**Kick-off: locked medication cabinet for wards**

A rental firm that leases equipment to hospitals wants a locked, access-logging drug storage cabinet: one row with a control section and storage sections. Staff identify themselves, pick an order on a screen, are shown the right place and take the drug by hand. The cabinet checks the barcode and prints a slip. Rows move between hospitals and get rough handling; each section is opened about 100 times a day. We plan 100 rows a year. It is a mid-priced product: cost counts, but after security.

- **Room:** 1,900 mm of wall, 2,000 mm high, 600 mm out from the wall with fixings. The aisle is narrow, so nothing opened to reach drugs may stand out more than 50 mm.
- **Moving:** every piece wheeled away must fit a lift car of 1,100 x 1,400 mm. The empty row weighs at most 280 kg.
- **Contents:** at least 50 separate places for packs up to 90 x 280 x 80 mm. Shelves carry 10 kg each. A keyboard and papers, 5 kg, need a place too.
- **Use:** one hand opens a section with 30 N or less.
- **Security:** a locked front withstands a 300 N pull and a 100 N lean. It stays locked without power, yet authorised staff can open it. No fastener outside may open a drug compartment.
- **Service:** a failed lock is changed on site without moving the row.
- **Supply:** 230 V, 200 W at most, mains parts to IEC 62368-1, wired network.
- **Fixed by the software:** a 15-inch touch screen, image 304 x 228 mm, and 80 mm slips.
- **Surroundings:** indoors, 15 to 35 °C, wiped daily with disinfectant.

We have our own sheet-metal, machining, coating and assembly shops, and regular suppliers for castings, mouldings, extrusions, rubber, turned parts, wire goods and electronics.

---

**What the ward asks of the cabinet**

Four needs shape everything: a narrow aisle, a lift car, a 300 N pull on a locked front, and a lock that holds without power. The heaviest section is a full storage cabinet, about 75 kg plus eight shelves at 10 kg, so 155 kg. On a level floor that is 39 kg for each of its four casters. On an uneven floor a diagonal pair can carry nearly everything: 45 kg each under the empty 90 kg tower, but 78 kg under a full storage cabinet. That is 18 kg too much for 60 kg casters, so I take 100 kg ones of a low build, 80 mm high. The cabinets are moved empty all the same, as the bins only rest on their shelves.

Each cabinet's front pair has brakes; without them the row would rely on its wall brackets alone. When the row is pushed back to the wall these casters trail forward, and their pedals stand out 30 mm under the front, within reach of a foot.

**Three cabinets, not one**

A single frame 1.7 m long does not enter the lift. Two cabinets of 855 mm would, but each front closure grows by 285 mm and needs somewhere to go. Three cabinets of 570 mm make a row 1,710 mm long: two tall storage units and a tower, with the console above a short drug compartment. M6 bolts join them through plugged holes in the inner walls, reached through the open fronts.

Sides are 1.2 mm steel and backs 1 mm. In 2 mm the six sides would add about 32 kg and the backs 22 kg, taking an estimated 240 kg to 294, over the limit.

**A front that opens without entering the aisle**

A hinged door swings over 500 mm into the aisle. Two overlapping sliding doors expose only half the width. A roll-up shutter needs a balance spring, and its handle ends near the floor. I choose a slatted shutter that slides left, turns the corner and lies along the side. It costs width: the inner walls leave 367 of 570 mm. The handle stays at about 1.1 m on the tall units and nothing swings out.

Each curtain has eleven PVC slats at 48.5 mm pitch and an aluminium leading rail. Its track turns each corner on arcs of 140, 70 and 140 mm radius, taking 98 mm each way; the large arcs start the turn gently. On the tight arc a slat's middle cuts 4.3 mm inside the hinge line. Its web is set outward, so that even the lips behind it, which hold a stiffener, use 5.4 of the 6 mm on that side of the groove.

PVC over 1.5 m is too limp for a 100 N lean, so a hollow aluminium box, 10 x 18 x 1 mm, backs every tall slat and every other short one. One box with its foot would bow 100 x 1,490³ / (48 x 69,000 x 2,340) = 43 mm; eleven sharing evenly would bow 4. I estimate 8 mm, to be tested.

A tall slat grows 1,550 x 70e-6 x 20 = 2.2 mm over the temperature range. The curtain has 4.9 mm of top play, which also covers a shell 2 mm low. A square tube behind the leading rail ends 2.5 mm under the top track, so the curtain cannot be lifted out.

The tall curtain weighs about 7 kg and slides on nylon glides in a polyethylene liner. At a friction of 0.25 that is 17 N, plus drag in the corners.

**Locked without power, open with a key**

A holding magnet lets go when the power fails. A motor bolt needs control of both end positions. I use a pivoted hook that a spring holds down and a 24 V solenoid lifts. Closing the shutter drives a ramped strike under the hook, which catches 4 mm of it. A key cam lifts the same hook by hand.

The solenoid gives 22 N over 4 mm, 54 mm from the pivot; the strike is 92 mm away. The hook rises 4 x 92/54 = 6.8 mm. The spring takes 3.7 N at full lift, which leaves (22 - 3.7) x 54/92 = 10.7 N at the strike, less the hook's small weight. One sensor watches the hook and another the rail, so the software reports "locked" only when both agree.

**Where 300 N goes**

The pull runs from strike to hook, flat through an acetal pad onto the latch plate, and into the post; the hook's pivot hardly feels it. The strike's 2 x 11 mm neck sees 300 N at 10.5 mm from its middle: 78 MPa bending plus 14 direct, 92 in all, against about 205 for 304 stainless.

The front edge then spans floor to header and takes about 113 N m. The lock needs a notch in the stile just there. So a 3 mm steel lip is stitch-welded to the stile, and the two work as one beam past the notch. I estimate about 90 MPa in the steel and 150 in the aluminium post, with 1 to 3 mm of give.

The leading rail's nose closes 9 mm behind this lip into a pocket, so no straight way leads from the room to the latch. The backs hook into the sides and are locked by screws driven from inside.

**Finding the right bin**

Nineteen shelves carry three bins each. A rail on each shelf's front holds a lamp and a confirm button per bin, behind a clear silicone mat that seals the holes. A shelf is 1 mm steel. If its 15 mm rear lip alone takes half of 100 N over 357 mm, the stress is 60 MPa, against a yield of at least 140 for DC01, and the sag 0.5 mm. Clips in slots at 37 mm steps hold it.

**The console, and keeping mains away from drugs**

The screen sits in a locked door. Behind it, on a 2 mm deck stiffened by a 30 x 6 mm bar, stand the computer, battery unit and supplies; the main switch is on the side wall. Below are a panel with printer, finger reader and scanner, and a drawer for the keyboard on bought 25 kg slides.

No more than 24 V enters the drug compartments. One four-core cable carries power and data from cabinet to cabinet through grommeted 28 mm holes; leads to the screen door twist in upright runs beside its hinge.

The 12 V loads take 57 W, the printer 40 and three unit boards 65: 162 W, or about 184 from the wall at 88% efficiency.

**Processes for 100 rows**

Sheet parts are laser cut, bent and mostly powder coated, with no tooling. The slats need 42 m of section a row, 4.2 km a year, which justifies an extrusion die. So do tracks and stiffeners. Bins, 5,700 a year, are injection moulded; shelf clips, 7,600, are stamped. Handles and the screen bezel are too few for a mould and are routed from plate.

**Building and repairing it**

Each shell is welded from its left side outward and coated. The curtain is assembled with both tracks on the bench and slides in from the rear. Post, lock, latch, inner walls and shelves follow, then the console; backs come last.

For repair the latch is one unit. With the nearest bin, a cover and three screws out, it slides back and comes out through a window in the post. A curtain takes longer: shelves, handle, strike and stops come off first.

**Check against the brief**

- Room: met, except when a bin is drawn out (see places). 1,710 mm long, 1,810 high and 560 deep with wall brackets and brake pedals. The open shutter adds nothing to the aisle.
- Lift: met, each cabinet about 570 x 500 mm.
- Mass: 240 kg estimated; to be weighed.
- Places: met in number and size, 57, each 102 x 318 mm at the floor and 98 deep. Reaching the largest packs is missed: on 14 shelves at most 185 - 30 - 100 = 55 mm stays free over a bin, so an 80 mm pack comes out only with its bin, drawn more than 50 mm into the aisle. Before release the bin's front scoop must be made lower, and wider than the 90 mm pack.
- Shelf and drawer loads: shelf and slides are sufficient by calculation; clips and drawer tray to be load-tested.
- 30 N to open: to be tested.
- 300 N pull and 100 N lean: to be tested, with the estimates above.
- Locked without power, key access: met.
- Outside fasteners: met for the drug compartments. The inlet, network and fan screws on the tower's back are outside, but that panel covers only the console.
- Lock change on site: met only as long as the solenoid or the key can still lift the hook; a jammed hook leaves no other way in, and there the target is missed. Before the model is released, each cabinet needs a second way, under its own key, to free the strike from a stuck hook; how it does so without weakening the 300 N hold has to be worked out, and it costs another lock per cabinet.
- 200 W: about 184 W by sum; battery charging comes on top, so to be measured.
- IEC 62368-1, disinfectant on ABS and acrylic, rough handling between hospitals, and wear at 100 openings a day: to be tested.
- Screen, slips and network: met with bought units.
- Cost: not costed.

Weak spot: the stored curtain takes about a quarter of each cabinet's width, which I accept. The model does not yet have the second way to free a stuck hook, nor the bins' lower and wider scoop.

design.py (build123d, millimetres) builds the pieces and their assembly, and ends with product, the parts list, where each made piece names the folder of its shop programs. Its other words: bodies: what moves as one, the first standing still; joins: how the copies of a body hold; joints: a tree, each at 0 in the pose drawn; stops: copies that meet at the end of a range; loops: pins that close a linkage; followers: pushed along until they touch; rolls: how it runs on the floor; springs: their two ends; cables: drawn only; order: each copy with the way it comes from, and how far; show: about six seconds of the product at work; along: threaded on before the wire is fixed; carries: the load of its use; yearly: how many are made in a year; spec: the ratings, loads, sizes and flows of such a product; drives: what moves each axis. Part 1 of 4:

FILE: design.py
"""Medication cabinet: two tall storage units and a control tower, each behind a side-sliding shutter with a solenoid latch."""

import math
from collections import defaultdict
from contextlib import contextmanager

from build123d import *


# ---------------------------------------------------------------- sizes
# A unit's origin is on the floor under its front left corner.
WIDTH, DEPTH, HEIGHT = 570, 470, 1760
BASE, SILL, HEAD = 80, 120, 1720  # underside; floor of a compartment; top of a tall opening
LOW_HEAD, MID = 868, 908  # the tower's middle rail
STILE = 18
RETURN, LAP = 10, 20  # the stiles' return, and spot-welded flanges
THIN, SKIN, PLATE, THICK, HEAVY, PAD = 1, 1.2, 1.5, 2, 3, 6  # sheet gauges
BACK_RIM = 11  # the backs are shallow pans on the rear of the shells
REAR, BACK_FACE, MIDDLE = DEPTH - BACK_RIM, DEPTH - THIN, WIDTH / 2
PILOT, CLEAR, CLEAR_M3, CLEAR_M6, CLINCH_M4 = 3.2, 4.6, 3.4, 6.6, 5.4  # holes for ST4.2 and M4, for M3, for M6 and for a clinch nut
HEADER_RETURN = 38
CLINCH_M6, JOIN_HOLE, JOIN_BOLTS = 8.7, 8, [(y, z) for y in (55, 410) for z in (300, 1480)]  # each is reached through a plugged hole in the inner wall
BUS_HOLE, LARGE_HOLE = (425, 1722), 28  # its grommet passes a USB-A or JST VH plug
SIGNAL_HOLE, DEVICE_HOLE = (543, 432), (438, 258)
BACK_INSET, BACK_X, BACK_SLOT = 3, 9, (3, 22)
BACK_HOOK, BACK_PLAY, BACK_HOOKS = (7, 12, 8), 0.4, range(47, 800, 180)  # a hook's width, neck and drop; the hooks' heights above the lower edge
BACK_LOCK, BACK_LOCK_PITCH, BACK_LOCK_SLOT = 11, 200, 6  # two screws from inside, so far under its upper edge, keep a back from being lifted
BRACKET_Y, BRACKET_PITCH, WALL_GAP = 432, 40, 60  # the wall bracket leaves room for an angled mains plug and the fan's air
BRACKET, BRACKET_SLOT, ANCHOR_Z, ANCHOR_SLOT = (70, 50), 26, 30, (18, 7)
JAMB_FACE, JAMB_END, JAMB_Y = 32, (49, 35), 2
BEARER_Y, DUCT_BEARER_X, DUCT_BEARER_TABS = (52, 400), 548, (147, 200)
WALL_PLAY, EAR_TOP, EAR_SCREW, EAR_SLOT = 3, 19, 11, 10  # the inner walls end short of the ceiling, and their slotted ears lap on the bearers
WARNING, WARNING_X = (12, 33, 0.3), 25
WARNING_Z = {HEAD: (218, 1030, 1583), LOW_HEAD: (190, 733)}

# Casters
CASTER_X, CASTER_Y = (115, WIDTH - 115), (50, REAR - 50)
WHEEL, HUB, TREAD, TRAIL = 65, 50, 25, 20
CASTER_PLATE, CASTER_HOLES, CASTER_GAUGE, CASTER_PAD, CHANNEL_WIDTH = 70, 55, 2.5, 74, 100
PEDAL_REACH = 80  # from the swivel: the brake's pedal stands 30 out under the front

# Curtain: the slats' hinges run on a line that eases round each corner on three arcs (radius, degrees).
PITCH, SLATS, TRAVEL = 48.5, 11, 385  # until the leading rail enters the corner
CORNER = [(140, 20), (70, 50), (140, 20)]
TRACK_FRONT, TRACK_SIDE = 12, 37
TRACK_BACK, TRACK_TAIL = 440, 40
TRACK_HEIGHT, TRACK_WALL = 40, 1.5
GROOVE, GROOVE_DEPTH, TRACK_WEB, LINER = 12, 20, 3, 1  # inside the liner: the 12 mm tambour track
TRACK_LIP = (0.8, 1.5)  # keeps the liner in
FOOT, FOOT_SCREWS, FOOT_X, FOOT_Y = (220, 16), 190, 330, 226
CURL, FACE = 10.8, 2.6  # the rib at each joint; the slat's face stands this far before the hinge line
SOCKET, BEAD, BORE, WEB, MOUTH = 8, 7.5, 5, 1.4, (150, 227)
FOLD_MOST, FOLD_FIRST, FOLD_BACK = 40, 29, 4  # degrees that a joint folds; the first ends at the rail's tube
STIFFENER, STIFFENER_FOOT, STIFFENER_GAUGE, STIFFENER_SHORT = (10, 18), 15, 1, 30  # a hollow box on a foot
STIFFENED = {HEAD: range(1, SLATS + 1), LOW_HEAD: range(1, SLATS + 1, 2)}
END_RAIL, END_NOSE, END_TURN = 7.8, (4.6, 7.5), sum(MOUTH) / 2  # it fills the last curl; the width and reach of the nose that meets the stops
GLIDE_FLANGE, GLIDE_HEIGHT, GLIDE_STEM, GLIDE_BARBS, GLIDE_PITCH = 9.8, 2, 4, (3, 7, 11), 10
RAIL_BORE, RAIL_SHORT = (GLIDE_PITCH, -0.6), 1.5  # the rail is shorter than the slats, which shrink in the cold
NOSE, NOSE_BORE = 22, 7  # from the rail's hinge; the nose closes into the post's pocket
TUBE, TUBE_WALL, TUBE_SHORT, TUBE_SCREWS = 20, 2, 2.5, {HEAD: range(200, 1700, 360), LOW_HEAD: range(200, 800, 290)}  # it ends so near the tracks that the curtain cannot be lifted
TUBE_HOLE = 3.8  # takes up the scatter of the screws' pitch over the rail's length
MAGNET, MAGNET_DRILL = (6, 3), 6.1
FLOOR_PLAY, TOP_PLAY = 0.1, 4.9  # the curtain grows 2 mm in a warm room, and a shell may be 2 mm low
POST_X, POST_Y, BUFFER = 528, 2, 3
POST_DEPTH, POST_TAB, POST_SCREW, POST_EAR = 174, (60, 110), (538, 85), 100
POCKET_X, POCKET_Y = 538, (POST_Y + HEAVY, 19)  # behind the post's lip
LIP_STUD, LIP_HOLE, LIP_STUDS, LATCH_STUDS = 8, 5.2, {HEAD: (220, 600, 1560), LOW_HEAD: (220,)}, (-100, 100)  # two more studs stand so far from the key
LIP_BEAD, LIP_EAR = 2, 16  # the post clears the lip's welds, and reaches the stile only with an ear at each stud and screw
STOP_SLEEVE, STOP_SPACER, SLEEVE_BORE = (12, 18.5), (8, 20), 7.7  # the screw clamps the spacer, not the rubber
STOP_LEAD = 0.8  # the pushed curtain takes the outside of the corners, and arrives so much short
FIRST_PIN = POST_X - BUFFER - CURL / 2 - GLIDE_PITCH
TRACK_END = POST_X - 0.3
TRIM_HEIGHT = 57
HANDLE, HANDLE_X, HANDLE_EDGE = (18, 240, 16), -19, 2
STIFFENER_X = HANDLE_X  # the first slat's stiffener backs the handle
SCOOP, SCOOP_FLOOR, SCOOP_CORNER = (9, 184), 4, 6
HANDLE_SCREWS, HANDLE_PILOT, HANDLE_HOLE, HANDLE_ACCESS = 212, (2.7, 12), 4, 7.5

# Lock and latch: heights count from the key.
KEY_X, KEY_Z = 555, {HEAD: 1085, LOW_HEAD: 614}
GRIP_Z = 17  # middle of the handle and of the lock strip
STRIP = (30, 300)
STUD, LONG_STUD, STUD_D, BOSS_BASE, EARTH_BASE, BASE_GAUGE = 10, 12, 6, 16, 20, 0.8  # tapped weld studs and round-base weld nuts
STANDOFF_D, TOOTHED, WASHER = 4.2, 0.5, {3: 0.5, 4: 0.8, 6: 1.6}
STRIP_STUDS, STRIP_SIDE_X, STRIP_POST_X = (-40, 55), 561, 547  # their screws are reached through the latch's window
KEY_HOLE, DOOR_HOLE, LOCK_SQUARE = (16, 13), (19, 16), 6  # the standard 5/8 and 3/4 inch cam-lock holes: diameter, across flats
CAM_Y, CAM_REACH, CAM_WIDTH = 26.5, 19, 8
LATCH_X = POST_X + PLATE
LATCH_FACE = LATCH_X + HEAVY
LATCH_Y, LATCH_TOP, LATCH_FLANGE = (22.5, 139), 62, 24
LATCH_NOSE, LATCH_STEPS = (-33, 42.5), [(38, -47), (106, -61)]  # the plate's nose and the two steps of its outline lie behind the post
LATCH_SLIDE, LATCH_PLAY = 16, 1  # slid back so far, the latch draws out through the post's window
LATCH_SCREWS, COVER_SCREWS = [(45, -41), (113, -55), (45, 50)], [(131, -45), (131, 10)]
HOOK_PAD, HOOK_PAD_Z = 1, 18
HOOK_X = LATCH_FACE + HOOK_PAD
PIVOT, HOOK_Y, HOOK_Z = (130, 34), (26, 137), (26, 42)
GUIDE, GUIDE_SLOT, GUIDE_DROP = (53, 35), (14.2, 6.8), 3.6  # a second bush guides the hook's nose
LOBE, LOBE_REACH, FLAG_Y, FLAG_Z = (33, -4.6), 11, (46, 84), 16  # the tab for the key's cam, and that for the solenoid and the sensor
ROD, STROKE, HOOK_LIFT = (547.5, 76), 4, 5.5  # the solenoid's axis
SOLENOID, SOLENOID_TOP, SOLENOID_SCREWS = (30, 36, 54), 8, [(67, -36), (85, -2)]
SPRING_D, SPRING_WIRE, SPRING_FREE = 9, 0.8, 46
SPRING_LENGTH = LATCH_TOP - HEAVY - FLAG_Z - THICK
HOOK_SENSOR, HOOK_SENSOR_Y, HOOK_SENSOR_Z, HOOK_SENSOR_PITCH = (12, 27), 51, -2, 9
HOOK_SENSOR_GAP, HOOK_SENSOR_SET = 1, 2  # under the hook's flag; its slot sets it so far each way
HOOK_SENSOR_SCREWS = [(HOOK_SENSOR_Y, HOOK_SENSOR_Z + s * HOOK_SENSOR_PITCH / 2) for s in (-1, 1)]
SENSOR, SENSOR_LENGTH = (31, -25), 25
STRIKE_Z, STRIKE_TIP, STRIKE_CREST = (12, 22, 23, 30), 551, 2  # its underside, the foot of its ramp, its neck and its barb
STRIKE_SCREWS, STRIKE_SLOT = (2, 46), (33, 45, 7, 35)
OVERTRAVEL, STRIKE_SET = 3, 3  # the barb closes so far past the hook; its slots set the strike so far up or down
BUSH_D, BUSH_FLANGE, BUSH_HOLE = 6, 10, 6.2

# Inside a compartment
FALSE_X, FALSE_Y = 160, (52, 400)  # the shelves lie within the opening
DUCT_X, DUCT_Y, DUCT_LAP = POST_X - SKIN, (158, 455), 166
HATCH_X, DUCT_EAR, DUCT_EAR_SCREWS = DUCT_X - SKIN, (205, 395), (230, 370)
LAP_SCREWS = {HEAD: (290, 845, 1400), LOW_HEAD: (360, 780)}
WALL_FLANGE, WALL_SCREW_Y = 20, (FOOT_Y - FOOT_SCREWS / 2, FOOT_Y + FOOT_SCREWS / 2)
SLOT, SLOT_Y, SLOT_PITCH, FIRST_SLOT = (2.4, 14), (88, 350), 37, 163
CLIP_NECK, CLIP_TOP, CLIP_LEDGE, SHELF_NOTCH = 6, 17, (8, 22, 10), 8.5
SHELF_X, SHELF_Y, SHELF_SIDE, SHELF_FRONT, SHELF_LIP = (165, 522), (66, 406), 20, 30, 15
SHELF_SLOTS = {HEAD: (0, 5, 10, 15, 21, 27, 32, 37), LOW_HEAD: (0, 5, 10)}  # no clip lies beside the latch
LEAD_HOLE = (190, -30)  # where a shelf's leads enter the duct
RAIL_SPACER, RAIL_Z, RAIL_LIP, RAIL_WALL = (6, 13), (-28, -2.5), 8, 1.2
RAIL_DEPTH = RAIL_SPACER[1] + RAIL_WALL
RAIL_MIDDLE = sum(RAIL_Z) / 2
PCB = 1.6
SHELF_BOARD, SHELF_BOARD_Y, SHELF_PLUGS = (337, 22.6), 61.6, (141, 157)
RAIL_SCREWS = [s * (SHELF_BOARD[0] + RAIL_SPACER[0] + 0.4) / 2 for s in (-1, 1)]  # their spacers keep the board in its slot
BIN, BIN_WALL, BIN_DRAFT, BIN_CORNER, BIN_PITCH, BIN_SCOOP = (116, 332, 100), 2, 3, (8, 4), 119, (80, 40)
SHELF_BUTTON, SHELF_LAMP = 10, -10  # from the middle of each bin
BUTTON_HOLE, LAMP_HOLE, KEY_PLAY, KEY_PROUD, SWITCH_HEIGHT = 10, 7, 0.3, 3, 5  # over a PTS645 switch
KEY_MAT, KEY_MAT_RIB = (278, 19.6, 1), 1.5
UNIT_BOARD, UNIT_BOARD_Y, UNIT_BOARD_HOLES = (100, 80), 265, (90, 70)
HATCH, HATCH_WINDOW, HATCH_SCREWS, HATCH_Z = (118, 150), (106, 122), 136, {HEAD: 1040, LOW_HEAD: 445}  # between two shelves
PLUGS = {"hook": (-33, 1), "lamp": (-18, 1), "bus in": (0, 1), "bus out": (24, 1), "solenoid": (-30, -1), "door": (-13, -1), "shelves": (15, -1)}  # along the board; upper or lower edge
POWER_PLUGS = ("bus in", "bus out", "solenoid")  # JST VH
LENS, LENS_CORNER, LENS_Z, LENS_PROUD = (121, 13), 3, 1740, 0.3
LENS_FLANGE, LAMP_BOARD, LAMP_HOLES, LAMP_PLUG = (129, 19, 2.5), (158, 20), 146, 56

# The tower's console
PANEL_X, PANEL_DEPTH = (20, 550), 20
DRAWER_Z, DEVICE_Z, DOOR_Z = (909.5, 974), (977, 1260), (1265, 1718)
UPPER_DECK, TRAY_Z, TRAY_DEPTH = 1264, 1010, 250
CHEEK_X, CHEEK_Y, CHEEK_FLANGE = 19, (22, 372), 22
SLIDE, SLIDE_Z, SLIDE_SCREWS, RUNNER_SCREWS, DRAWER_TRAVEL = (12.7, 35), 940, (70, 324), (45, 270), 260
DRAWER_DEPTH, DRAWER_TRAY_Z, DRAWER_FRONT_DEPTH = 330, (914, 965), 15
DRAWER_PUSH, CATCH_THROW = 4, 10  # the slides stand so far open when the front is flush; the catch trips after 3
CATCH_PITCH, CATCH_Y = 36, DRAWER_DEPTH + 25
PRINTER_WINDOW = (40, 187, TRAY_Z, 1201)
READER_NICHE, SCANNER_NICHE, NICHE_DEPTH = (219, 365, 1018, 1169), (399, 531, 1103, 1251), 140
APRON, APRON_LEAN = (1018, 1075), 12
PLINTH, PLINTH_RAMP = 1033, 28
READER, SCANNER = (304, 50), (459, 14, 1132)
PRINTER_SCREWS = [(70, 110), (157, 110)]
READER_SCREWS = [(READER[0], 70), (READER[0], 108)]
HOLDER_SCREWS = [(SCANNER[0] - 22, 75), (SCANNER[0] + 22, 75)]
NICHE_LEAD, SCANNER_LEAD = 35, 510
SCANNER_RESTS, SCANNER_REST, HOLDER_BASE = [(SCANNER[0] - 12, 46), (SCANNER[0] + 12, 46)], (4, 25), 7
DECK_RAIL, DECK_RAIL_Y = (WIDTH - 12, 30), 60  # stiffens the front of the upper deck
PANEL_SCREWS, PANEL_TAB = [(110, 36), (440, 36)], (24, 46)  # behind the screen door: they free the device panel, which draws out forward
PANEL_HOLE, PANEL_PLAY = 7, 1  # each screw clamps a bush that stands loose in the deck
TRAY_STOP = TRAY_DEPTH + PLATE + 0.3 + STUD_D / 2  # takes a push on the device panel
SCREEN_Z, SCREEN, WINDOW, BEZEL, BEZEL_CORNER, BEZEL_EDGE = 1462, (304, 228), (325, 241), (400, 314, 8), 8, 3
WINDOW_CORNER = 3.5  # the router leaves it round
BEZEL_SCREWS = [(x, z) for x in (-189, 189) for z in (-145, 0, 145)]
BEZEL_PILOT = (1.8, 6.2)
MONITOR, MONITOR_STUDS = (352, 279, 42), [(x, z) for x in (-185, 185) for z in (-100, 100)]
CONTROLS_X, SPEAKER_Z, BUTTON_Z, KNOB_Z = 515, 1402, 1361, 1321
GRILLE_PITCH, GRILLE_HOLE = 5.2, 2.6
SPEAKER_STUDS = [(-20, 20), (20, -20)]
DOOR_PIVOT, DOOR_OPEN, DOOR_STOP, DOOR_CAM = (38, 9), 100, (490, PANEL_DEPTH + STUD_D / 2), (45, 18)
BAR_CRANK, BAR_WIDTH, BAR_Y = (16, 45), 16, 28  # the cam's ear, by radius and angle, works a bar that locks the door's top corner
BAR_GUIDE, BAR_TIP, BAR_NOTCH, BAR_BOSS, LOCK_PLAY = HEAD - 17, HEAD + 14, 24, 12, 0.7
STAY_PIN, STAY_POST, STAY_WIDTH, STAY_BLOCK = (228, 11), (195, DECK_RAIL_Y), 16, (60, 14)
STAY_Z = DOOR_Z[0] + SKIN + PAD + 1
DOOR_EARTH, BACK_EARTH, SIDE_EARTH = (97, 1520), (450, 1640), [(110, 1560), (390, 1650)]
COMPUTER, COMPUTER_AT = (200, 140, 55), (330, 150)
SUPPLY, SUPPLY_X, SUPPLY_Y, SUPPLY_HOLES = (97, 129, 30), (250, 370), 365, (-35, 35)
SUPPLY_PLATE, SUPPLY_RISE = (190, 430), 14
BATTERY, BATTERY_AT, EAR = (250, 95, 200), (503, 235), 9  # it stands on the upper deck, its length along y
FUSES, FUSES_AT = (90, 60, 40), (90, 370)
MAIN_SWITCH, MAIN_SWITCH_AT, MAIN_SWITCH_PITCH = (60, 80, 100), (140, 1560), 116  # on the right side, behind the screen door
FAN_Z, FAN_HOLES, FAN_DEPTH, INLET, NETWORK, VENT_Z = 1600, 71.5, 25, (510, 1590), (60, 1450), (1100, 1340)  # a hand reaches the inlet from the end of the row
INLET_PITCH, NETWORK_PITCH = 44, 32

X, Y, Z = Vector(1, 0, 0), Vector(0, 1, 0), Vector(0, 0, 1)
CUT = Mode.SUBTRACT
ON = (Align.CENTER, Align.CENTER, Align.MIN)


# ---------------------------------------------------------------- sketches and features
def folded(points, t):
    """Section of sheet t thick, bent at each point with an inside radius of t. The points lie on the outside of the first bend."""
    p = [Vector(*q) for q in points]
    ways = [(b - a).normalized() for a, b in zip(p, p[1:])]
    side = math.copysign(1, ways[0].cross(ways[1]).Z)
    inward = [Z.cross(w) * side for w in ways]
    faces = []
    for depth in (0, t):
        start, edges = p[0] + inward[0] * depth, []
        for corner, a, b, m, n in zip(p[1:], ways, ways[1:], inward, inward[1:]):
            turn = side * math.copysign(1, a.cross(b).Z)
            radius = 2 * t if turn > 0 else t
            centre = corner + (m + n) * (turn * radius / (1 + m.dot(n)))
            arc = [centre - v * (turn * radius - depth) for v in (m, (m + n).normalized(), n)]
            edges += [Edge.make_line(start, arc[0]), Edge.make_three_point_arc(*arc)]
            start = arc[2]
        faces += [*edges, Edge.make_line(start, p[-1] + inward[-1] * depth)]
    return Face(Wire([*faces, *(Edge.make_line(q, q + n * t) for q, n in ((p[0], inward[0]), (p[-1], inward[-1])))]))


def outline(points, radius=0):
    with BuildSketch() as sketch:
        Polygon(*points, align=None)
        if radius:
            fillet(sketch.vertices(), radius)
    return sketch.sketch


def oblong(u0, u1, v0, v1, radius=0):
    return outline([(u0, v0), (u1, v0), (u1, v1), (u0, v1)], radius)


def centred(length, width, radius=0):
    return oblong(-length / 2, length / 2, -width / 2, width / 2, radius)


def rounds(points, d):
    with BuildSketch() as sketch:
        with Locations(*points):
            Circle(d / 2)
    return sketch.sketch


def slots(points, length, width, angle=0):
    with BuildSketch() as sketch:
        with Locations(*points):
            SlotOverall(length, width, rotation=angle)
    return sketch.sketch


def lock_hole(at, size, play=0.2):
    """A cam lock's hole, with its two flats."""
    with BuildSketch() as sketch:
        with Locations(at):
            Circle((size[0] + play) / 2)
            Rectangle(size[1] + play, 2 * size[0], mode=Mode.INTERSECT)
    return sketch.sketch


def along(axis, sketch, start, end, mode=Mode.ADD):
    """Extrudes a sketch of (y, z) along X, of (x, z) along Y, or of (x, y) along Z."""
    plane = Plane.YZ if axis.X else Plane.XZ if axis.Y else Plane.XY
    extrude(Location(axis * start) * (plane * sketch), abs(end - start), dir=axis * math.copysign(1, end - start), mode=mode)


def holes(axis, points, d, start, end):
    along(axis, rounds(points, d), start, end, CUT)


def block(x0, x1, y0, y1, z0, z1, mode=Mode.ADD):
    along(Z, oblong(x0, x1, y0, y1), z0, z1, mode)


def turned(profile, axis=Axis.Z):
    """Revolves a profile of (radius, z) about Z."""
    revolve(Plane.XZ * outline(profile), axis)


def pan(x0, x1, z0, z1, face, rim, t):
    """A panel across Y at face, with four flanges to rim that close at the corners."""
    along(Z, folded([(x0, rim), (x0, face), (x1, face), (x1, rim)], t), z0 + 2 * t, z1 - 2 * t)
    along(X, folded([(rim, z0), (face, z0), (face, z1), (rim, z1)], t), x0 + 2 * t, x1 - 2 * t)
    y0, y1 = sorted((face + math.copysign(2.5 * t, rim - face), rim))
    for x in (x0, x1 - t):
        block(x, x + t, y0, y1, z0, z1)
    for z in (z0, z1 - t):
        block(x0 + t + 0.3, x1 - t - 0.3, y0, y1, z, z + t)


def grid(u, v, du, dv):
    return [(u + i * du / 2, v + j * dv / 2) for i in (-1, 1) for j in (-1, 1)]


def pair(u, v, du):
    return [(u - du / 2, v), (u + du / 2, v)]


def symmetric(half):
    return [*half, *((-u, v) for u, v in half[::-1])]


def polar(radius, degrees):
    return radius * math.cos(math.radians(degrees)), radius * math.sin(math.radians(degrees))


# ---------------------------------------------------------------- the curtain's way
def corner_span():
    span, angle = 0, 0
    for radius, turn in CORNER:
        span += polar(radius, angle + turn)[1] - polar(radius, angle)[1]
        angle += turn
    return span


ARCS = [(radius * math.radians(turn), radius) for radius, turn in CORNER]
WAY = [(TRACK_END - TRACK_SIDE - corner_span(), 0), *ARCS, (TRACK_BACK - TRACK_FRONT - 2 * corner_span(), 0), *ARCS, (TRACK_TAIL, 0)]  # length, radius


def on_track(distance):
    """The point of the hinge line at that distance from the post."""
    x, y, heading = TRACK_END, TRACK_FRONT, 0
    for length, radius in WAY:
        run = min(length, distance)
        if radius:
            x -= radius * (math.sin(heading + run / radius) - math.sin(heading))
            y += radius * (math.cos(heading) - math.cos(heading + run / radius))
            heading += run / radius
        else:
            x, y = x - run * math.cos(heading), y + run * math.sin(heading)
        distance -= run
    return x, y


def step_on(distance, chord):
    """The distance along the track that lies one chord further."""
    low, high = distance + chord, distance + 1.1 * chord
    for _ in range(40):
        middle = (low + high) / 2
        low, high = (middle, high) if math.dist(on_track(middle), on_track(distance)) < chord else (low, middle)
    return low


def hinge_distances(opened):
    distances = [TRACK_END - FIRST_PIN + opened]
    for _ in range(SLATS):
        distances.append(step_on(distances[-1], PITCH))
    return distances


def end_stop():
    """Where the stop's sleeve touches the end rail of the open curtain."""
    (before, last), (width, reach) = (Vector(*on_track(s)) for s in hinge_distances(TRAVEL)[-2:]), END_NOSE
    nose = last + (before - last).normalized().rotate(Axis.Z, END_TURN) * (reach - width / 2)
    return nose.X + math.sqrt(((STOP_SLEEVE[0] + width) / 2) ** 2 - (nose.Y - TRACK_BACK) ** 2) - STOP_LEAD, TRACK_BACK


PINS = [on_track(s) for s in hinge_distances(0)]
HEADINGS = [-math.degrees(math.atan2(b[1] - a[1], a[0] - b[0])) for a, b in zip(PINS, PINS[1:])]
GROOVE_FLOOR = TRACK_HEIGHT - GROOVE_DEPTH
SEAT_HALF, SEAT_FLOOR = GROOVE / 2 + LINER, GROOVE_FLOOR - LINER
TRACK_HALF = SEAT_HALF + TRACK_WALL
END_STOP = end_stop()
LIP_HALF, LINER_TOP = SEAT_HALF - TRACK_LIP[0], TRACK_HEIGHT - TRACK_LIP[1]
TRACK_SECTION = symmetric([(SEAT_HALF, SEAT_FLOOR - TRACK_WEB), (SEAT_HALF, 0), (TRACK_HALF, 0), (TRACK_HALF, TRACK_HEIGHT),
                           (LIP_HALF, TRACK_HEIGHT), (LIP_HALF, LINER_TOP), (SEAT_HALF, LINER_TOP), (SEAT_HALF, SEAT_FLOOR)])
LINER_SECTION = symmetric([(SEAT_HALF, SEAT_FLOOR), (SEAT_HALF, LINER_TOP), (GROOVE / 2, LINER_TOP), (GROOVE / 2, GROOVE_FLOOR)])
FOOT_FRONT, FOOT_SIDE = (FOOT_X, TRACK_FRONT + TRACK_HALF + FOOT[1] / 2), (TRACK_SIDE + TRACK_HALF + FOOT[1] / 2, FOOT_Y)
FRONT_SCREWS, SIDE_SCREWS = pair(*FOOT_FRONT, FOOT_SCREWS), [(FOOT_SIDE[0], y) for y in WALL_SCREW_Y]
FALSE_SCREWS = [(FALSE_X + WALL_FLANGE / 2, y) for y in WALL_SCREW_Y]
DUCT_SCREWS = [(POST_X - WALL_FLANGE / 2 - SKIN, y) for y in DUCT_EAR_SCREWS]
SLAT_Z = SILL + GROOVE_FLOOR + FLOOR_PLAY + GLIDE_HEIGHT
TUBE_X, TUBE_Y, TUBE_Z = POST_X - BUFFER - TUBE / 2, TRACK_FRONT + (CURL + TUBE) / 2, SILL + TRACK_HEIGHT + TUBE_SHORT  # the middle of its lower end


def ceiling(head):
    """The underside of the top trim's flange and of the bearers."""
    return head - PLATE


def slat_length(head):
    """The slats of one curtain are sawn in one bundle."""
    return ceiling(head) - GROOVE_FLOOR - TOP_PLAY - GLIDE_HEIGHT - SLAT_Z


def shelf_heights(head):
    return [FIRST_SLOT + n * SLOT_PITCH + CLIP_TOP + THIN for n in SHELF_SLOTS[head]]


def board_holes(head):
    return grid(UNIT_BOARD_Y, HATCH_Z[head], *UNIT_BOARD_HOLES)


def hatch_screws(y, z):
    return [(y, z + s * HATCH_SCREWS / 2) for s in (-1, 1)]


def eared(at, width):
    return pair(*at, width + 2 * EAR)


def back_locks(deck_top):
    return pair(MIDDLE, deck_top - BACK_INSET - BACK_LOCK, BACK_LOCK_PITCH)


BATTERY_SCREWS = [(x, y) for y, x in eared(BATTERY_AT[::-1], BATTERY[0])]
BACKS = {"Back": (HEAD, [BASE + BACK_INSET, (BASE + HEIGHT) / 2], HEIGHT), "Short back": (LOW_HEAD, [BASE + BACK_INSET], MID),
         "Tower back": (LOW_HEAD, [MID - BACK_INSET + 1], HEIGHT)}  # kind of unit, the lower edge of each pan, the deck above
BAR_EAR = polar(*BAR_CRANK)
BAR_X, BAR_PIN = CONTROLS_X + BAR_EAR[0], KNOB_Z + BAR_EAR[1]


# ---------------------------------------------------------------- shells
def side(head, joined, right):
    with BuildPart() as part:
        along(Z, folded([(STILE, REAR), (0, REAR), (0, 0), (STILE, 0), (STILE, RETURN)], SKIN), BASE, HEIGHT)
        for z0, z1 in [(BASE, SILL), (HEAD, HEIGHT), *[(LOW_HEAD, MID)] * (head == LOW_HEAD)]:  # the rails butt in here
            block(STILE - 2 * SKIN, STILE, 0, RETURN, z0, z1, CUT)
        for z in (edge + h for kind, edges, _ in BACKS.values() if kind == head for edge in edges for h in BACK_HOOKS):
            along(Y, Pos(BACK_X + THIN / 2, z + BACK_SLOT[1] / 2) * centred(*BACK_SLOT), REAR - SKIN, REAR, CUT)
        if joined:
            holes(X, JOIN_BOLTS, JOIN_HOLE if right else CLINCH_M6, 0, SKIN)
            holes(X, [BUS_HOLE], LARGE_HOLE, 0, SKIN)
        if right:
            key, half = KEY_Z[head], KEY_HOLE[0] / 2 + 0.3
            along(Y, lock_hole((WIDTH - KEY_X, key), KEY_HOLE, 0.6), 0, SKIN, CUT)  # passes the lock's barrel, and no wire beside it
            block(WIDTH - KEY_X, STILE, 0, RETURN, key - half, key + half, CUT)
            holes(Y, [(WIDTH - STRIP_SIDE_X, key + z) for z in STRIP_STUDS], CLEAR_M3, 0, SKIN)
            mirror(about=Plane.YZ.offset(MIDDLE), mode=Mode.REPLACE)
    return part.part


def make_end_side():
    return side(HEAD, False, False)


def make_left_side():
    return side(HEAD, True, False)


def make_right_side():
    return side(HEAD, True, True)


def make_tower_left_side():
    return side(LOW_HEAD, True, False)


def make_tower_right_side():
    return side(LOW_HEAD, False, True)


def deck(top, front, rear_flange, t):
    """A level sheet between the sides, with its rail in front and flanges turned down."""
    along(X, folded([(DEPTH / 2, top), (0, top), *front], t), STILE - 2 * SKIN, WIDTH - STILE + 2 * SKIN)
    along(X, folded([(DEPTH / 2, top), (REAR, top), (REAR, top - rear_flange)], t), STILE + 0.2, WIDTH - STILE - 0.2)
    along(Y, folded([(SKIN, top - LAP), (SKIN, top), (WIDTH - SKIN, top), (WIDTH - SKIN, top - LAP)], t), 3 * t, REAR - 3 * t)


def make_roof():
    with BuildPart() as part:
        deck(HEIGHT, [(0, HEAD), (HEADER_RETURN, HEAD)], LAP, SKIN)
        along(Y, Pos(MIDDLE, LENS_Z) * centred(LENS[0] + 0.4, LENS[1] + 0.4, LENS_CORNER + 0.2), 0, SKIN, CUT)
        holes(Z, FRONT_SCREWS, PILOT, HEAD, HEAD + SKIN)
        holes(Z, [DOOR_PIVOT], CLINCH_M4, HEAD, HEAD + SKIN)  # used on the tower
        block(BAR_X - BAR_NOTCH / 2, BAR_X + BAR_NOTCH / 2, BAR_Y - LOCK_PLAY, HEADER_RETURN, HEAD, HEAD + SKIN, CUT)  # takes the tower's lock bar
        holes(Z, pair(MIDDLE, BRACKET_Y, BRACKET_PITCH), CLINCH_M6, HEIGHT - SKIN, HEIGHT)
        along(Y, slots(back_locks(HEIGHT), BACK_LOCK_SLOT, CLEAR_M3, 90), REAR - SKIN, REAR, CUT)
    return part.part


def make_middle_deck():
    with BuildPart() as part:
        deck(MID, [(0, LOW_HEAD), (HEADER_RETURN, LOW_HEAD)], LAP, SKIN)
        holes(Z, FRONT_SCREWS, PILOT, LOW_HEAD, LOW_HEAD + SKIN)
        holes(Z, pair(MIDDLE, CATCH_Y, CATCH_PITCH), PILOT, MID - SKIN, MID)
        holes(Z, [SIGNAL_HOLE], LARGE_HOLE, MID - SKIN, MID)
        along(Y, slots(back_locks(MID), BACK_LOCK_SLOT, CLEAR_M3, 90), REAR - SKIN, REAR, CUT)
    return part.part


def make_floor_deck():
    with BuildPart() as part:
        deck(SILL, [(0, BASE)], SILL - BASE, THICK)
        holes(Z, [*FRONT_SCREWS, *SIDE_SCREWS, *FALSE_SCREWS, *DUCT_SCREWS, POST_SCREW], PILOT, SILL - THICK, SILL)
    return part.part


SUPPLY_SCREWS = [(SUPPLY_PLATE[0] - 12, SUPPLY_Y), (SUPPLY_PLATE[1] + 12, SUPPLY_Y)]


def make_upper_deck():
    top, bottom = UPPER_DECK + LAP, UPPER_DECK - THICK
    with BuildPart() as part:
        along(X, folded([(3, bottom), (REAR, bottom), (REAR, top)], THICK), STILE + 1, WIDTH - STILE - 1)
        along(Y, folded([(SKIN, top), (SKIN, bottom), (WIDTH - SKIN, bottom), (WIDTH - SKIN, top)], THICK), RETURN + 2, REAR - 3 * THICK)
        holes(Z, [SIGNAL_HOLE, DEVICE_HOLE], LARGE_HOLE, bottom, UPPER_DECK)
        holes(Z, [*eared(COMPUTER_AT, COMPUTER[0]), *eared(FUSES_AT, FUSES[0]), *BATTERY_SCREWS, *SUPPLY_SCREWS], PILOT, bottom, UPPER_DECK)
        holes(Z, PANEL_SCREWS, PANEL_HOLE, bottom, UPPER_DECK)
        holes(Z, [DOOR_PIVOT], CLINCH_M4, bottom, UPPER_DECK)
    return part.part


DECK_RAIL_THREAD = (STAY_POST[0] - MIDDLE, 0)


def make_deck_rail():
    """With it the loaded deck sags under 0.5 of the 2 that lie above the device panel."""
    with BuildPart() as part:
        Box(*DECK_RAIL, PAD, align=ON)
        holes(Z, [DECK_RAIL_THREAD], 4, 0, PAD)
    return part.part


def make_caster_channel():
    half, top = CHANNEL_WIDTH / 2, SILL - THICK
    with BuildPart() as part:
        along(Y, folded([(-half, top), (-half, BASE), (half, BASE), (half, top)], HEAVY), 2 * THICK, REAR - 2 * THICK)
        holes(Z, [p for y in CASTER_Y for p in grid(0, y, CASTER_HOLES, CASTER_HOLES)], CLEAR_M6, BASE, BASE + HEAVY)
    return part.part


def tapped_pad(length, width, points, d):
    with BuildPart() as part:
        extrude(centred(length, width, 3), PAD, dir=Z)
        holes(Z, points, d, 0, PAD)
    return part.part


def make_caster_pad():
    return tapped_pad(CASTER_PAD, CASTER_PAD, grid(0, 0, CASTER_HOLES, CASTER_HOLES), 6)


def make_bearer():
    """Carries the top track, and steadies the false wall. Its underside lies at z = 0."""
    wall = FALSE_X - SKIN
    with BuildPart() as part:
        along(Y, folded([(SKIN, LAP), (SKIN, 0), (wall, 0), (wall, LAP)], PLATE), *BEARER_Y)
        holes(Z, SIDE_SCREWS, PILOT, 0, PLATE)
        holes(X, [(y, EAR_SCREW) for y in WALL_SCREW_Y], PILOT, wall - PLATE, wall)
    return part.part


def make_duct_bearer():
    """Has a tab for the post and one for the duct wall. Its underside lies at z = 0."""
    with BuildPart() as part:
        along(Y, folded([(WIDTH - SKIN, LAP), (WIDTH - SKIN, 0), (DUCT_BEARER_X, 0)], PLATE), *BEARER_Y)
        for x, span in ((LATCH_X, (BEARER_Y[0], DUCT_BEARER_TABS[0])), (POST_X, (DUCT_BEARER_TABS[1], BEARER_Y[1]))):
            along(Y, folded([(DUCT_BEARER_X, 0), (x, 0), (x, LAP)], PLATE), *span)
        holes(X, [(y, EAR_SCREW) for y in (POST_EAR, *DUCT_EAR_SCREWS)], PILOT, POST_X, LATCH_X + PLATE)
    return part.part


def jamb(head):
    with BuildPart() as part:
        along(Z, folded([(STILE, RETURN), (STILE, JAMB_Y), (JAMB_FACE, JAMB_Y), JAMB_END], SKIN), SILL, ceiling(head) - 2)
    return part.part


def make_tall_jamb():
    return jamb(HEAD)


def make_short_jamb():
    return jamb(LOW_HEAD)


FAN_SCREWS, INLET_SCREWS, NETWORK_SCREWS = grid(MIDDLE, FAN_Z, FAN_HOLES, FAN_HOLES), pair(*INLET, INLET_PITCH), pair(*NETWORK, NETWORK_PITCH)


def back(piece):
    """Hooks into the sides, and has no fastener on the outside."""
    (_, (*_, bottom), top), (width, neck, drop), inside = BACKS[piece], BACK_HOOK, REAR - SKIN - BACK_PLAY
    hook = outline([(REAR, 0), (REAR, neck), (inside - width, neck), (inside - width, -drop), (inside - 2, -drop), (inside, 3 - drop), (inside, 0)])
    with BuildPart() as part:
        pan(BACK_X, WIDTH - BACK_X, bottom, top - BACK_INSET, DEPTH, REAR, THIN)
        for x in (BACK_X, WIDTH - BACK_X - THIN):
            for h in BACK_HOOKS:
                along(X, Pos(0, bottom + h) * hook, x, x + THIN)
    return part.part


def make_back():
    """Two of these, welded rim to rim, close a tall unit: the seam is a rib across the middle."""
    return back("Back")


def make_short_back():
    """Closes the tower's drug compartment, and has no openings."""
    return back("Short back")


def make_tower_back():
    """Covers the console only."""
    with BuildPart() as part:
        add(back("Tower back"))
        holes(Y, [*FAN_SCREWS, *INLET_SCREWS, *NETWORK_SCREWS], CLEAR, BACK_FACE, DEPTH)
        along(Y, slots([(MIDDLE + 8 * i, FAN_Z) for i in range(-3, 4)], 56, 5, 90), BACK_FACE, DEPTH, CUT)  # fan outlet
        along(Y, slots([(MIDDLE + 12 * i, z) for i in range(-6, 7) for z in VENT_Z], 40, 5, 90), BACK_FACE, DEPTH, CUT)  # air inlets
        along(Y, oblong(INLET[0] - 14, INLET[0] + 14, INLET[1] - 24, INLET[1] + 24, 1), BACK_FACE, DEPTH, CUT)  # IEC 60320 C14 module
        along(Y, oblong(NETWORK[0] - 8, NETWORK[0] + 8, NETWORK[1] - 8, NETWORK[1] + 8, 1), BACK_FACE, DEPTH, CUT)  # RJ45
    return part.part


def make_wall_bracket():
    """With the row in place it slides back to the wall, which is then drilled through it."""
    wall, (width, height) = DEPTH + WALL_GAP, BRACKET
    with BuildPart() as part:
        along(X, folded([(BRACKET_Y - BRACKET_SLOT, 0), (wall, 0), (wall, height)], HEAVY), -width / 2, width / 2)
        along(Z, slots(pair(0, BRACKET_Y, BRACKET_PITCH), BRACKET_SLOT, CLEAR_M6, 90), 0, HEAVY, CUT)
        along(Y, slots([(0, ANCHOR_Z)], *ANCHOR_SLOT, 90), wall - HEAVY, wall, CUT)  # 6 mm wall anchor
    return part.part


# ---------------------------------------------------------------- shutters
def track(section, stop_hole, top):
    with BuildPart() as part:
        with BuildLine() as line:
            start = 0
            for length, radius in WAY:
                a, b, c = (on_track(start + f * length) for f in (0, 0.5, 1))
                ThreePointArc(a, b, c) if radius else Line(a, c)
                start += length
        sweep(Plane.YZ.offset(TRACK_END) * outline([(TRACK_FRONT + a, h) for a, h in section]), line.wire())
        holes(Z, [END_STOP], stop_hole, SEAT_FLOOR - TRACK_WEB, GROOVE_FLOOR)
        if top:
            mirror(about=Plane.XY, mode=Mode.REPLACE)
    return part.part


def make_bottom_track():
    return track(TRACK_SECTION, CLINCH_M4, False)


def make_top_track():
    return track(TRACK_SECTION, CLINCH_M4, True)


def liner(top):
    """Warmed and snapped in behind the track's lips; the stop's spacer keeps it from creeping."""
    return track(LINER_SECTION, STOP_SPACER[0] + 0.2, top)


def make_track_foot():
    with BuildPart() as part:
        Box(*FOOT, HEAVY, align=ON)
        holes(Z, pair(0, 0, FOOT_SCREWS), CLEAR, 0, HEAVY)
    return part.part


def make_top_trim():
    with BuildPart() as part:
        along(X, folded([(0, -TRIM_HEIGHT), (0, 0), (HEADER_RETURN, 0)], PLATE), STILE + 0.3, WIDTH - STILE - 0.3)
        holes(Z, FRONT_SCREWS, CLEAR, -PLATE, 0)
    return part.part


def open_curl(x):
    """Hollows the curl at x, and opens its mouth for the next slat."""
    with Locations((x, 0)):
        Circle(SOCKET / 2, mode=CUT)
        Polygon((0, 0), *(polar(CURL, a) for a in MOUTH), align=None, mode=CUT)


def slat_section():
    back, half = WEB - FACE, STIFFENER_FOOT / 2 + 0.2
    lip = back + STIFFENER_GAUGE + 0.3  # the stiffener slides in behind these lips
    with BuildSketch() as sketch:
        Polygon((0, -FACE), (0, back), (-PITCH, back), (-PITCH, -FACE), align=None)
        Circle(BEAD / 2)
        Circle(BORE / 2, mode=CUT)
        with Locations((-PITCH, 0)):
            Circle(CURL / 2)
        open_curl(-PITCH)
        for s in (-1, 1):
            rib = [(half, back), (half + 1, back), (half + 1, lip + 1), (half - 1.8, lip + 1), (half - 1.8, lip), (half, lip)]
            Polygon(*[(STIFFENER_X + s * u, v) for u, v in rib][::s], align=None)
    return sketch.sketch


def handle_screws(head):
    return [(HANDLE_X, KEY_Z[head] + GRIP_Z - SLAT_Z + s * HANDLE_SCREWS / 2) for s in (-1, 1)]


def slat(head, drilled):
    with BuildPart() as part:
        extrude(slat_section(), slat_length(head), dir=Z)
        if drilled:
            holes(Y, handle_screws(head), HANDLE_HOLE, -FACE, 0)
    return part.part


def make_tall_slat():
    return slat(HEAD, False)


def make_short_slat():
    return slat(LOW_HEAD, False)


def make_tall_handle_slat():
    return slat(HEAD, True)


def make_short_handle_slat():
    return slat(LOW_HEAD, True)


def rail_section():
    """Its round nose finds the post's pocket, and keeps the rail square in its track."""
    with BuildSketch() as sketch:
        with Locations((0, 0), (GLIDE_PITCH, 0), (NOSE, 0)):
            Circle(CURL / 2)
        Polygon((0, -FACE), (NOSE, -FACE), (NOSE, CURL / 2), (0, CURL / 2), align=None)
        open_curl(0)
        with Locations(RAIL_BORE):
            Circle(BORE / 2, mode=CUT)
        with Locations((NOSE, 0)):
            Circle(NOSE_BORE / 2, mode=CUT)
    return sketch.sketch


def rail_threads(head):
    return [(GLIDE_PITCH, z - SLAT_Z) for z in TUBE_SCREWS[head]]


def leading_rail(head):
    with BuildPart() as part:
        extrude(rail_section(), slat_length(head) - RAIL_SHORT, dir=Z)
        holes(Y, rail_threads(head), 3, 0, CURL / 2)
    return part.part


def make_tall_leading_rail():
    return leading_rail(HEAD)


def make_short_leading_rail():
    return leading_rail(LOW_HEAD)


def tube_length(head):
    return ceiling(head) - TRACK_HEIGHT - TUBE_SHORT - TUBE_Z


def tube_holes(head):
    """For the screws into the rail, for the strike's screws, and for the magnet."""
    key = KEY_Z[head] - TUBE_Z
    return [(FIRST_PIN + GLIDE_PITCH - TUBE_X, z - TUBE_Z) for z in TUBE_SCREWS[head]], [(0, key + z) for z in STRIKE_SCREWS], [(SENSOR[0] - TUBE_Y, key + SENSOR[1])]


def rail_tube(head):
    """Stiffens the leading rail, and carries the strike well behind the post's pocket."""
    (through, pilots, magnet), inner = tube_holes(head), TUBE / 2 - TUBE_WALL
    with BuildPart() as part:
        with BuildSketch():
            Rectangle(TUBE, TUBE)
            Rectangle(2 * inner, 2 * inner, mode=CUT)
        extrude(amount=tube_length(head))
        holes(Y, through, TUBE_HOLE, -TUBE / 2, TUBE / 2)
        holes(Y, pilots, PILOT, inner, TUBE / 2)
        holes(X, magnet, MAGNET_DRILL, inner, TUBE / 2)
    return part.part


def make_tall_rail_tube():
    return rail_tube(HEAD)


def make_short_rail_tube():
    return rail_tube(LOW_HEAD)


def stiffener_section():
    """Closed, so that it does not twist: 100 N bows a tall curtain 8."""
    (width, depth), t, low = STIFFENER, STIFFENER_GAUGE, (Align.CENTER, Align.MIN)
    with BuildSketch() as sketch:
        Rectangle(STIFFENER_FOOT, t, align=low)
        Rectangle(width, depth, align=low)
        fillet(sketch.vertices().group_by(Axis.Y)[-1], 2 * t)
        with BuildSketch(mode=CUT) as hollow:
            with Locations((0, t)):
                Rectangle(width - 2 * t, depth - 2 * t, align=low)
            fillet(hollow.vertices().group_by(Axis.Y)[-1], t)
    return sketch.sketch


def stiffener_length(head):
    return slat_length(head) - 2 * STIFFENER_SHORT


def stiffener_holes(head):
    return [(0, z - STIFFENER_SHORT) for _, z in handle_screws(head)]


def stiffener(head, drilled):
    with BuildPart() as part:
        extrude(stiffener_section(), stiffener_length(head), dir=Z)
        if drilled:  # the handle's screws pass the rear wall, and bear on the foot
            holes(Y, stiffener_holes(head), HANDLE_HOLE, 0, STIFFENER_GAUGE)
            holes(Y, stiffener_holes(head), HANDLE_ACCESS, STIFFENER[1] / 2, STIFFENER[1])
    return part.part


def make_tall_stiffener():
    return stiffener(HEAD, False)


def make_short_stiffener():
    return stiffener(LOW_HEAD, False)


def make_tall_handle_stiffener():
    return stiffener(HEAD, True)


def make_short_handle_stiffener():
    return stiffener(LOW_HEAD, True)


def end_rail_section():
    width, reach = END_NOSE
    with BuildSketch() as sketch:
        Circle(END_RAIL / 2)
        with Locations((reach / 2 - width / 4, 0)):
            SlotOverall(reach + width / 2, width)
    return sketch.sketch


def end_rail(head):
    """Takes the blow of the stops, and spreads it over the closed side of the last curl."""
    with BuildPart() as part:
        extrude(end_rail_section(), slat_length(head) - RAIL_SHORT, dir=Z)
    return part.part


def make_tall_end_rail():
    return end_rail(HEAD)


def make_short_end_rail():
    return end_rail(LOW_HEAD)


def make_handle():
    width, length, height = HANDLE
    with BuildPart() as part:
        extrude(slots([(0, 0)], length, width, 90), height, dir=Z)
        fillet(part.edges().group_by(Axis.Z)[-1], HANDLE_EDGE)
        along(Z, oblong(-width - SCOOP[0], SCOOP[0] - width / 2, -SCOOP[1] / 2, SCOOP[1] / 2, SCOOP_CORNER), SCOOP_FLOOR, height, CUT)  # room for the fingers
        holes(Z, [(0, s * HANDLE_SCREWS / 2) for s in (-1, 1)], HANDLE_PILOT[0], 0, HANDLE_PILOT[1])
    return part.part


def lock_way(head):
    """Passes the lock's barrel and the screws of the lock strip. The cam goes on from inside, so nothing here opens toward the hook."""
    key = KEY_Z[head]
    along(Y, lock_hole((KEY_X, key), KEY_HOLE, 0.8), POST_Y, POCKET_Y[0] + PLATE, CUT)
    holes(Y, [(STRIP_POST_X, key + z) for z in STRIP_STUDS], CLEAR_M3, POST_Y, POCKET_Y[0] + PLATE)

def ear_slots(head, places, x0, x1):
    along(X, slots([(y, ceiling(head) + EAR_SCREW) for y in places], EAR_SLOT, CLEAR, 90), x0, x1, CUT)


def latch_window():
    """The outline of the latch plate as it lies when slid back."""
    (low, high), ((y1, z1), (y2, z2)), shift, play = LATCH_NOSE, LATCH_STEPS, LATCH_SLIDE - LATCH_PLAY, LATCH_PLAY
    front, y1, y2, rear, top = STRIKE_SLOT[0], y1 + shift, y2 + shift, LATCH_Y[1] + LATCH_SLIDE + play, LATCH_TOP + play
    return outline([(front, low - play), (y1, low - play), (y1, z1 - play), (y2, z1 - play), (y2, z2 - play), (rear, z2 - play), (rear, top), (y1, top), (y1, high + play), (front, high + play)], 1)


def lip_studs(head):
    return [(STRIP_POST_X, z) for z in sorted([*LIP_STUDS[head], *(KEY_Z[head] + z for z in LATCH_STUDS)])]


def post(head):
    """Its step and its lip make a pocket for the rail's nose: no straight way leads from the room to the latch."""
    key, top, (front, rear) = KEY_Z[head], ceiling(head), POCKET_Y
    pocket = [(WIDTH - STILE - 0.2, front), (POCKET_X, front), (POCKET_X, rear), (POST_X, rear)]
    ears = sorted([SILL - LIP_EAR, *(z for _, z in lip_studs(head)), *(key + z for z in STRIP_STUDS), top + LIP_EAR])
    with BuildPart() as part:
        along(Z, folded([*pocket, (POST_X, POST_DEPTH)], PLATE), SILL + 4, top - WALL_PLAY)
        along(Z, folded([*pocket, (POST_X, POST_TAB[0] - 2)], PLATE), SILL, SILL + 4)
        along(Y, folded([(POST_SCREW[0] + 9, SILL), (POST_X, SILL), (POST_X, top + EAR_TOP)], PLATE), *POST_TAB)
        holes(Z, [POST_SCREW], CLEAR, SILL, SILL + PLATE)
        ear_slots(head, [POST_EAR], POST_X, LATCH_X)
        lock_way(head)
        holes(Y, lip_studs(head), LIP_HOLE, front, front + PLATE)
        for below, above in zip(ears, ears[1:]):
            along(Y, oblong(WIDTH - STILE - LIP_BEAD, WIDTH, below + LIP_EAR / 2, above - LIP_EAR / 2, 1), front, front + PLATE, CUT)
        holes(X, [(DUCT_LAP, z) for z in LAP_SCREWS[head]], PILOT, POST_X, LATCH_X)
        holes(X, [(y, key + z) for y, z in LATCH_SCREWS], CLEAR_M3, POST_X, LATCH_X)
        along(X, Pos(0, key) * latch_window(), POST_X, LATCH_X, CUT)
        along(X, slots([(STRIKE_SLOT[0], key + SENSOR[1])], 13, 9), POST_X, LATCH_X, CUT)  # before the door sensor
        shelf_slots(SLOT_Y[:1], [z for z in slot_rows(head) if not LATCH_STEPS[1][1] - SLOT[1] < z - key < LATCH_TOP + SLOT[1]], POST_X, LATCH_X)
        if head == HEAD:
            holes(X, JOIN_BOLTS[:2], LARGE_HOLE, POST_X, LATCH_X)
    return part.part


def make_tall_post():
    return post(HEAD)


def make_short_post():
    return post(LOW_HEAD)


def lip(head):
    """The face of the post. Welded to the stile, it makes one deep beam with it, which takes the pull on a locked shutter past the lock's notch."""
    with BuildPart() as part:
        block(POST_X, WIDTH - STILE, POST_Y, POCKET_Y[0], SILL, ceiling(head) - WALL_PLAY)
        lock_way(head)
    return part.part


def make_tall_lip():
    return lip(HEAD)


def make_short_lip():
    return lip(LOW_HEAD)


# ---------------------------------------------------------------- locks and latches
def make_lock_strip():
    """Its rim lies on the stile, and steps down onto the lip: no slit is left."""
    half, z0, z1 = STRIP[0] / 2, GRIP_Z - STRIP[1] / 2, GRIP_Z + STRIP[1] / 2
    with BuildPart() as part:
        pan(-half, half, z0, z1, -STUD - PLATE, 0, PLATE)  # with bend reliefs at its corners
        block(-half, PLATE - half, 0, POST_Y, z0, z1)
        for z in (z0, z1 - PLATE):
            block(PLATE + 0.3 - half, WIDTH - STILE - KEY_X - 0.2, 0, POST_Y, z, z + PLATE)
        along(Y, lock_hole((0, 0), KEY_HOLE), -STUD - PLATE, -STUD, CUT)
    return part.part


def cam(reach, width, t):
    with BuildPart() as part:
        with BuildSketch():
            Circle(7)
            with Locations((reach / 2 - width / 4, 0)):
                SlotOverall(reach + width / 2, width)
            RectangleRounded(LOCK_SQUARE + 0.2, LOCK_SQUARE + 0.2, 0.3, mode=CUT)
        extrude(amount=t)
    return part.part


def make_key_cam():
    return cam(CAM_REACH, CAM_WIDTH, THICK)


def make_door_cam():
    with BuildPart() as part:
        add(cam(*DOOR_CAM, HEAVY))
        along(Z, slots([(BAR_EAR[0], BAR_EAR[1] / 2)], BAR_EAR[1] + 14, 14, 90), 0, HEAVY)  # the ear for the lock bar
        holes(Z, [BAR_EAR], 4, 0, HEAVY)
    return part.part


def make_lock_bar():
    """Its origin is on the cam's ear. A quarter turn of the key draws it out of the header."""
    guide, tip, throw, half = BAR_GUIDE - BAR_PIN, BAR_TIP - BAR_PIN, 2 * BAR_EAR[1], BAR_WIDTH / 2
    with BuildPart() as part:
        extrude(oblong(-half, half, -half, tip, 4), HEAVY, dir=Z)
        holes(Z, [(0, 0)], BUSH_HOLE, 0, HEAVY)
        along(Z, slots([(0, guide + throw / 2)], throw + BUSH_HOLE + 2, BUSH_HOLE, 90), 0, HEAVY, CUT)
    return part.part


def make_latch_plate():
    """Lies behind the post, so that a pull on the shutter presses it onto the post beside the bend and loads no screw."""
    (front, rear), ((y1, z1), (y2, z2)) = LATCH_Y, LATCH_STEPS
    with BuildPart() as part:
        along(Y, folded([(LATCH_X, z1), (LATCH_X, LATCH_TOP), (LATCH_X + LATCH_FLANGE, LATCH_TOP)], HEAVY), y1, rear)
        block(LATCH_X, LATCH_FACE, front, y1, *LATCH_NOSE)
        block(LATCH_X, LATCH_FACE, y2, rear, z2, z1)
        holes(X, [*LATCH_SCREWS, *COVER_SCREWS], 3, LATCH_X, LATCH_FACE)
        holes(X, [PIVOT, GUIDE], 4, LATCH_X, LATCH_FACE)
        holes(X, [SENSOR], 8, LATCH_X, LATCH_FACE)  # M8 x 1
        holes(X, SOLENOID_SCREWS, CLEAR_M3, LATCH_X, LATCH_FACE)
        along(X, slots([(HOOK_SENSOR_Y, HOOK_SENSOR_Z)], HOOK_SENSOR_PITCH + 2 * HOOK_SENSOR_SET + CLEAR_M3, CLEAR_M3, 90), LATCH_X, LATCH_FACE, CUT)
        along(X, oblong(*STRIKE_SLOT, 1), LATCH_X, LATCH_FACE, CUT)
        holes(Z, [ROD], 4.2, LATCH_TOP - HEAVY, LATCH_TOP)
    return part.part


def make_latch_cover():
    """Closes what the latch leaves open of the post's window."""
    y, z = LATCH_STEPS[1]
    with BuildPart() as part:
        along(X, oblong(y + LATCH_SLIDE, LATCH_Y[1] + LATCH_SLIDE, z, LATCH_TOP, 2), LATCH_X - SKIN, LATCH_X)
        holes(X, COVER_SCREWS, CLEAR_M3, LATCH_X - SKIN, LATCH_X)
    return part.part


def make_hook():
    """Catches 4 deep; the solenoid lifts it 6.7 at the strike with 10 N to spare, and the key 7.7."""
    x1, middle = HOOK_X + THICK, PIVOT[1]
    with BuildPart() as part:
        along(X, oblong(*HOOK_Y, *HOOK_Z, 1.5), HOOK_X, x1)
        along(Y, folded([(HOOK_X, middle), (HOOK_X, LOBE[1]), (HOOK_X + LOBE_REACH, LOBE[1])], THICK), HOOK_Y[0], LOBE[0])  # the key's cam lifts this foot
        along(Y, folded([(HOOK_X, middle), (HOOK_X, FLAG_Z), (ROD[0] + 7, FLAG_Z)], THICK), *FLAG_Y)  # the solenoid lifts this flag, and the sensor sees it
        holes(X, [PIVOT], BUSH_HOLE, HOOK_X, x1)
        along(X, slots([(GUIDE[0], GUIDE[1] - GUIDE_DROP)], *GUIDE_SLOT, 90), HOOK_X, x1, CUT)
        along(Z, slots([(ROD[0], ROD[1] + 1)], 7.4, 4.4, 90), FLAG_Z, FLAG_Z + THICK, CUT)
    return part.part


def make_hook_pad():
    """A pull on the shutter presses the hook onto this acetal, not onto steel."""
    (front, rear, _, slot_top), y0, y1, z1 = STRIKE_SLOT, LATCH_Y[0], PIVOT[0] + 8, HOOK_Z[1]
    with BuildPart() as part:
        along(X, outline([(y0, HOOK_PAD_Z), (front, HOOK_PAD_Z), (front, slot_top), (rear, slot_top), (rear, HOOK_PAD_Z), (y1, HOOK_PAD_Z), (y1, z1), (y0, z1)], 1), LATCH_FACE, HOOK_X)
        holes(X, [PIVOT, GUIDE], BUSH_HOLE, LATCH_FACE, HOOK_X)
    return part.part


def make_strike():
    """Its greased ramp starts 4 under the hook's edge. The hook lies fully lifted on its crest from 3 to 7 ajar."""
    (low, ramp, neck, top), x0, x1, back = STRIKE_Z, TUBE_X - 7, TUBE_X + 7, TUBE_Y + TUBE / 2
    barb, z0, z1 = HOOK_X + THICK + OVERTRAVEL, STRIKE_SCREWS[0] - STRIKE_SET - 7, STRIKE_SCREWS[1] + STRIKE_SET + 7
    with BuildPart() as part:
        along(Y, outline([(x0, z0), (x1, z0), (x1, low), (STRIKE_TIP - 3, low), (STRIKE_TIP, low + 3), (STRIKE_TIP, ramp),
                          (barb + STRIKE_CREST, top), (barb, top), (barb, neck), (x1, neck), (x1, z1), (x0, z1)], 0.5), back, back + THICK)
        along(Y, slots([(TUBE_X, z) for z in STRIKE_SCREWS], CLEAR + 2 * STRIKE_SET, CLEAR, 90), back, back + THICK, CUT)
    return part.part


def make_hook_spring():
    with BuildPart() as part:
        Cylinder(SPRING_D / 2, SPRING_LENGTH, align=ON)
        Cylinder(SPRING_D / 2 - SPRING_WIRE, SPRING_LENGTH, align=ON, mode=CUT)
    return part.part


DOOR_CAM_Y = RETURN + LOCK_PLAY
BUSHES = {"hook_bush": (1.5, HOOK_PAD + THICK + 0.3), "pivot_bush": (1, 3.5), "stay_bush": (1, THICK + 0.3), "stay_post": (STAY_Z - UPPER_DECK - PAD, PLATE + 0.5),
          "bar_bush": (BAR_Y - DOOR_CAM_Y - HEAVY, HEAVY + 0.8), "panel_bush": (1.5, UPPER_DECK + PANEL_PLAY - DEVICE_Z[1])}  # flange, sleeve
BUSH_BORE, BUSH_RUN = 4.1, BUSH_D - 0.05


def bush(flange, sleeve):
    top = flange + sleeve
    with BuildPart() as part:
        turned([(BUSH_BORE / 2, 0), (BUSH_FLANGE / 2, 0), (BUSH_FLANGE / 2, flange), (BUSH_RUN / 2, flange), (BUSH_RUN / 2, top - 0.3), (BUSH_RUN / 2 - 0.3, top), (BUSH_BORE / 2, top)])
    return part.part


def make_hook_bush():
    return bush(*BUSHES["hook_bush"])


def make_pivot_bush():
    return bush(*BUSHES["pivot_bush"])


def make_stay_bush():
    return bush(*BUSHES["stay_bush"])


def make_stay_post():
    return bush(*BUSHES["stay_post"])


def make_bar_bush():
    return bush(*BUSHES["bar_bush"])


def make_panel_bush():
    return bush(*BUSHES["panel_bush"])


# ---------------------------------------------------------------- shelving
def slot_rows(head):
    return [FIRST_SLOT + n * SLOT_PITCH for n in range(max(SHELF_SLOTS[head]) + 3)]


def shelf_slots(columns, rows, x0, x1):
    with BuildSketch() as sketch:
        with Locations(*[(y, z + SLOT[1] / 2) for y in columns for z in rows]):
            Rectangle(*SLOT)
    along(X, sketch.sketch, x0, x1, CUT)
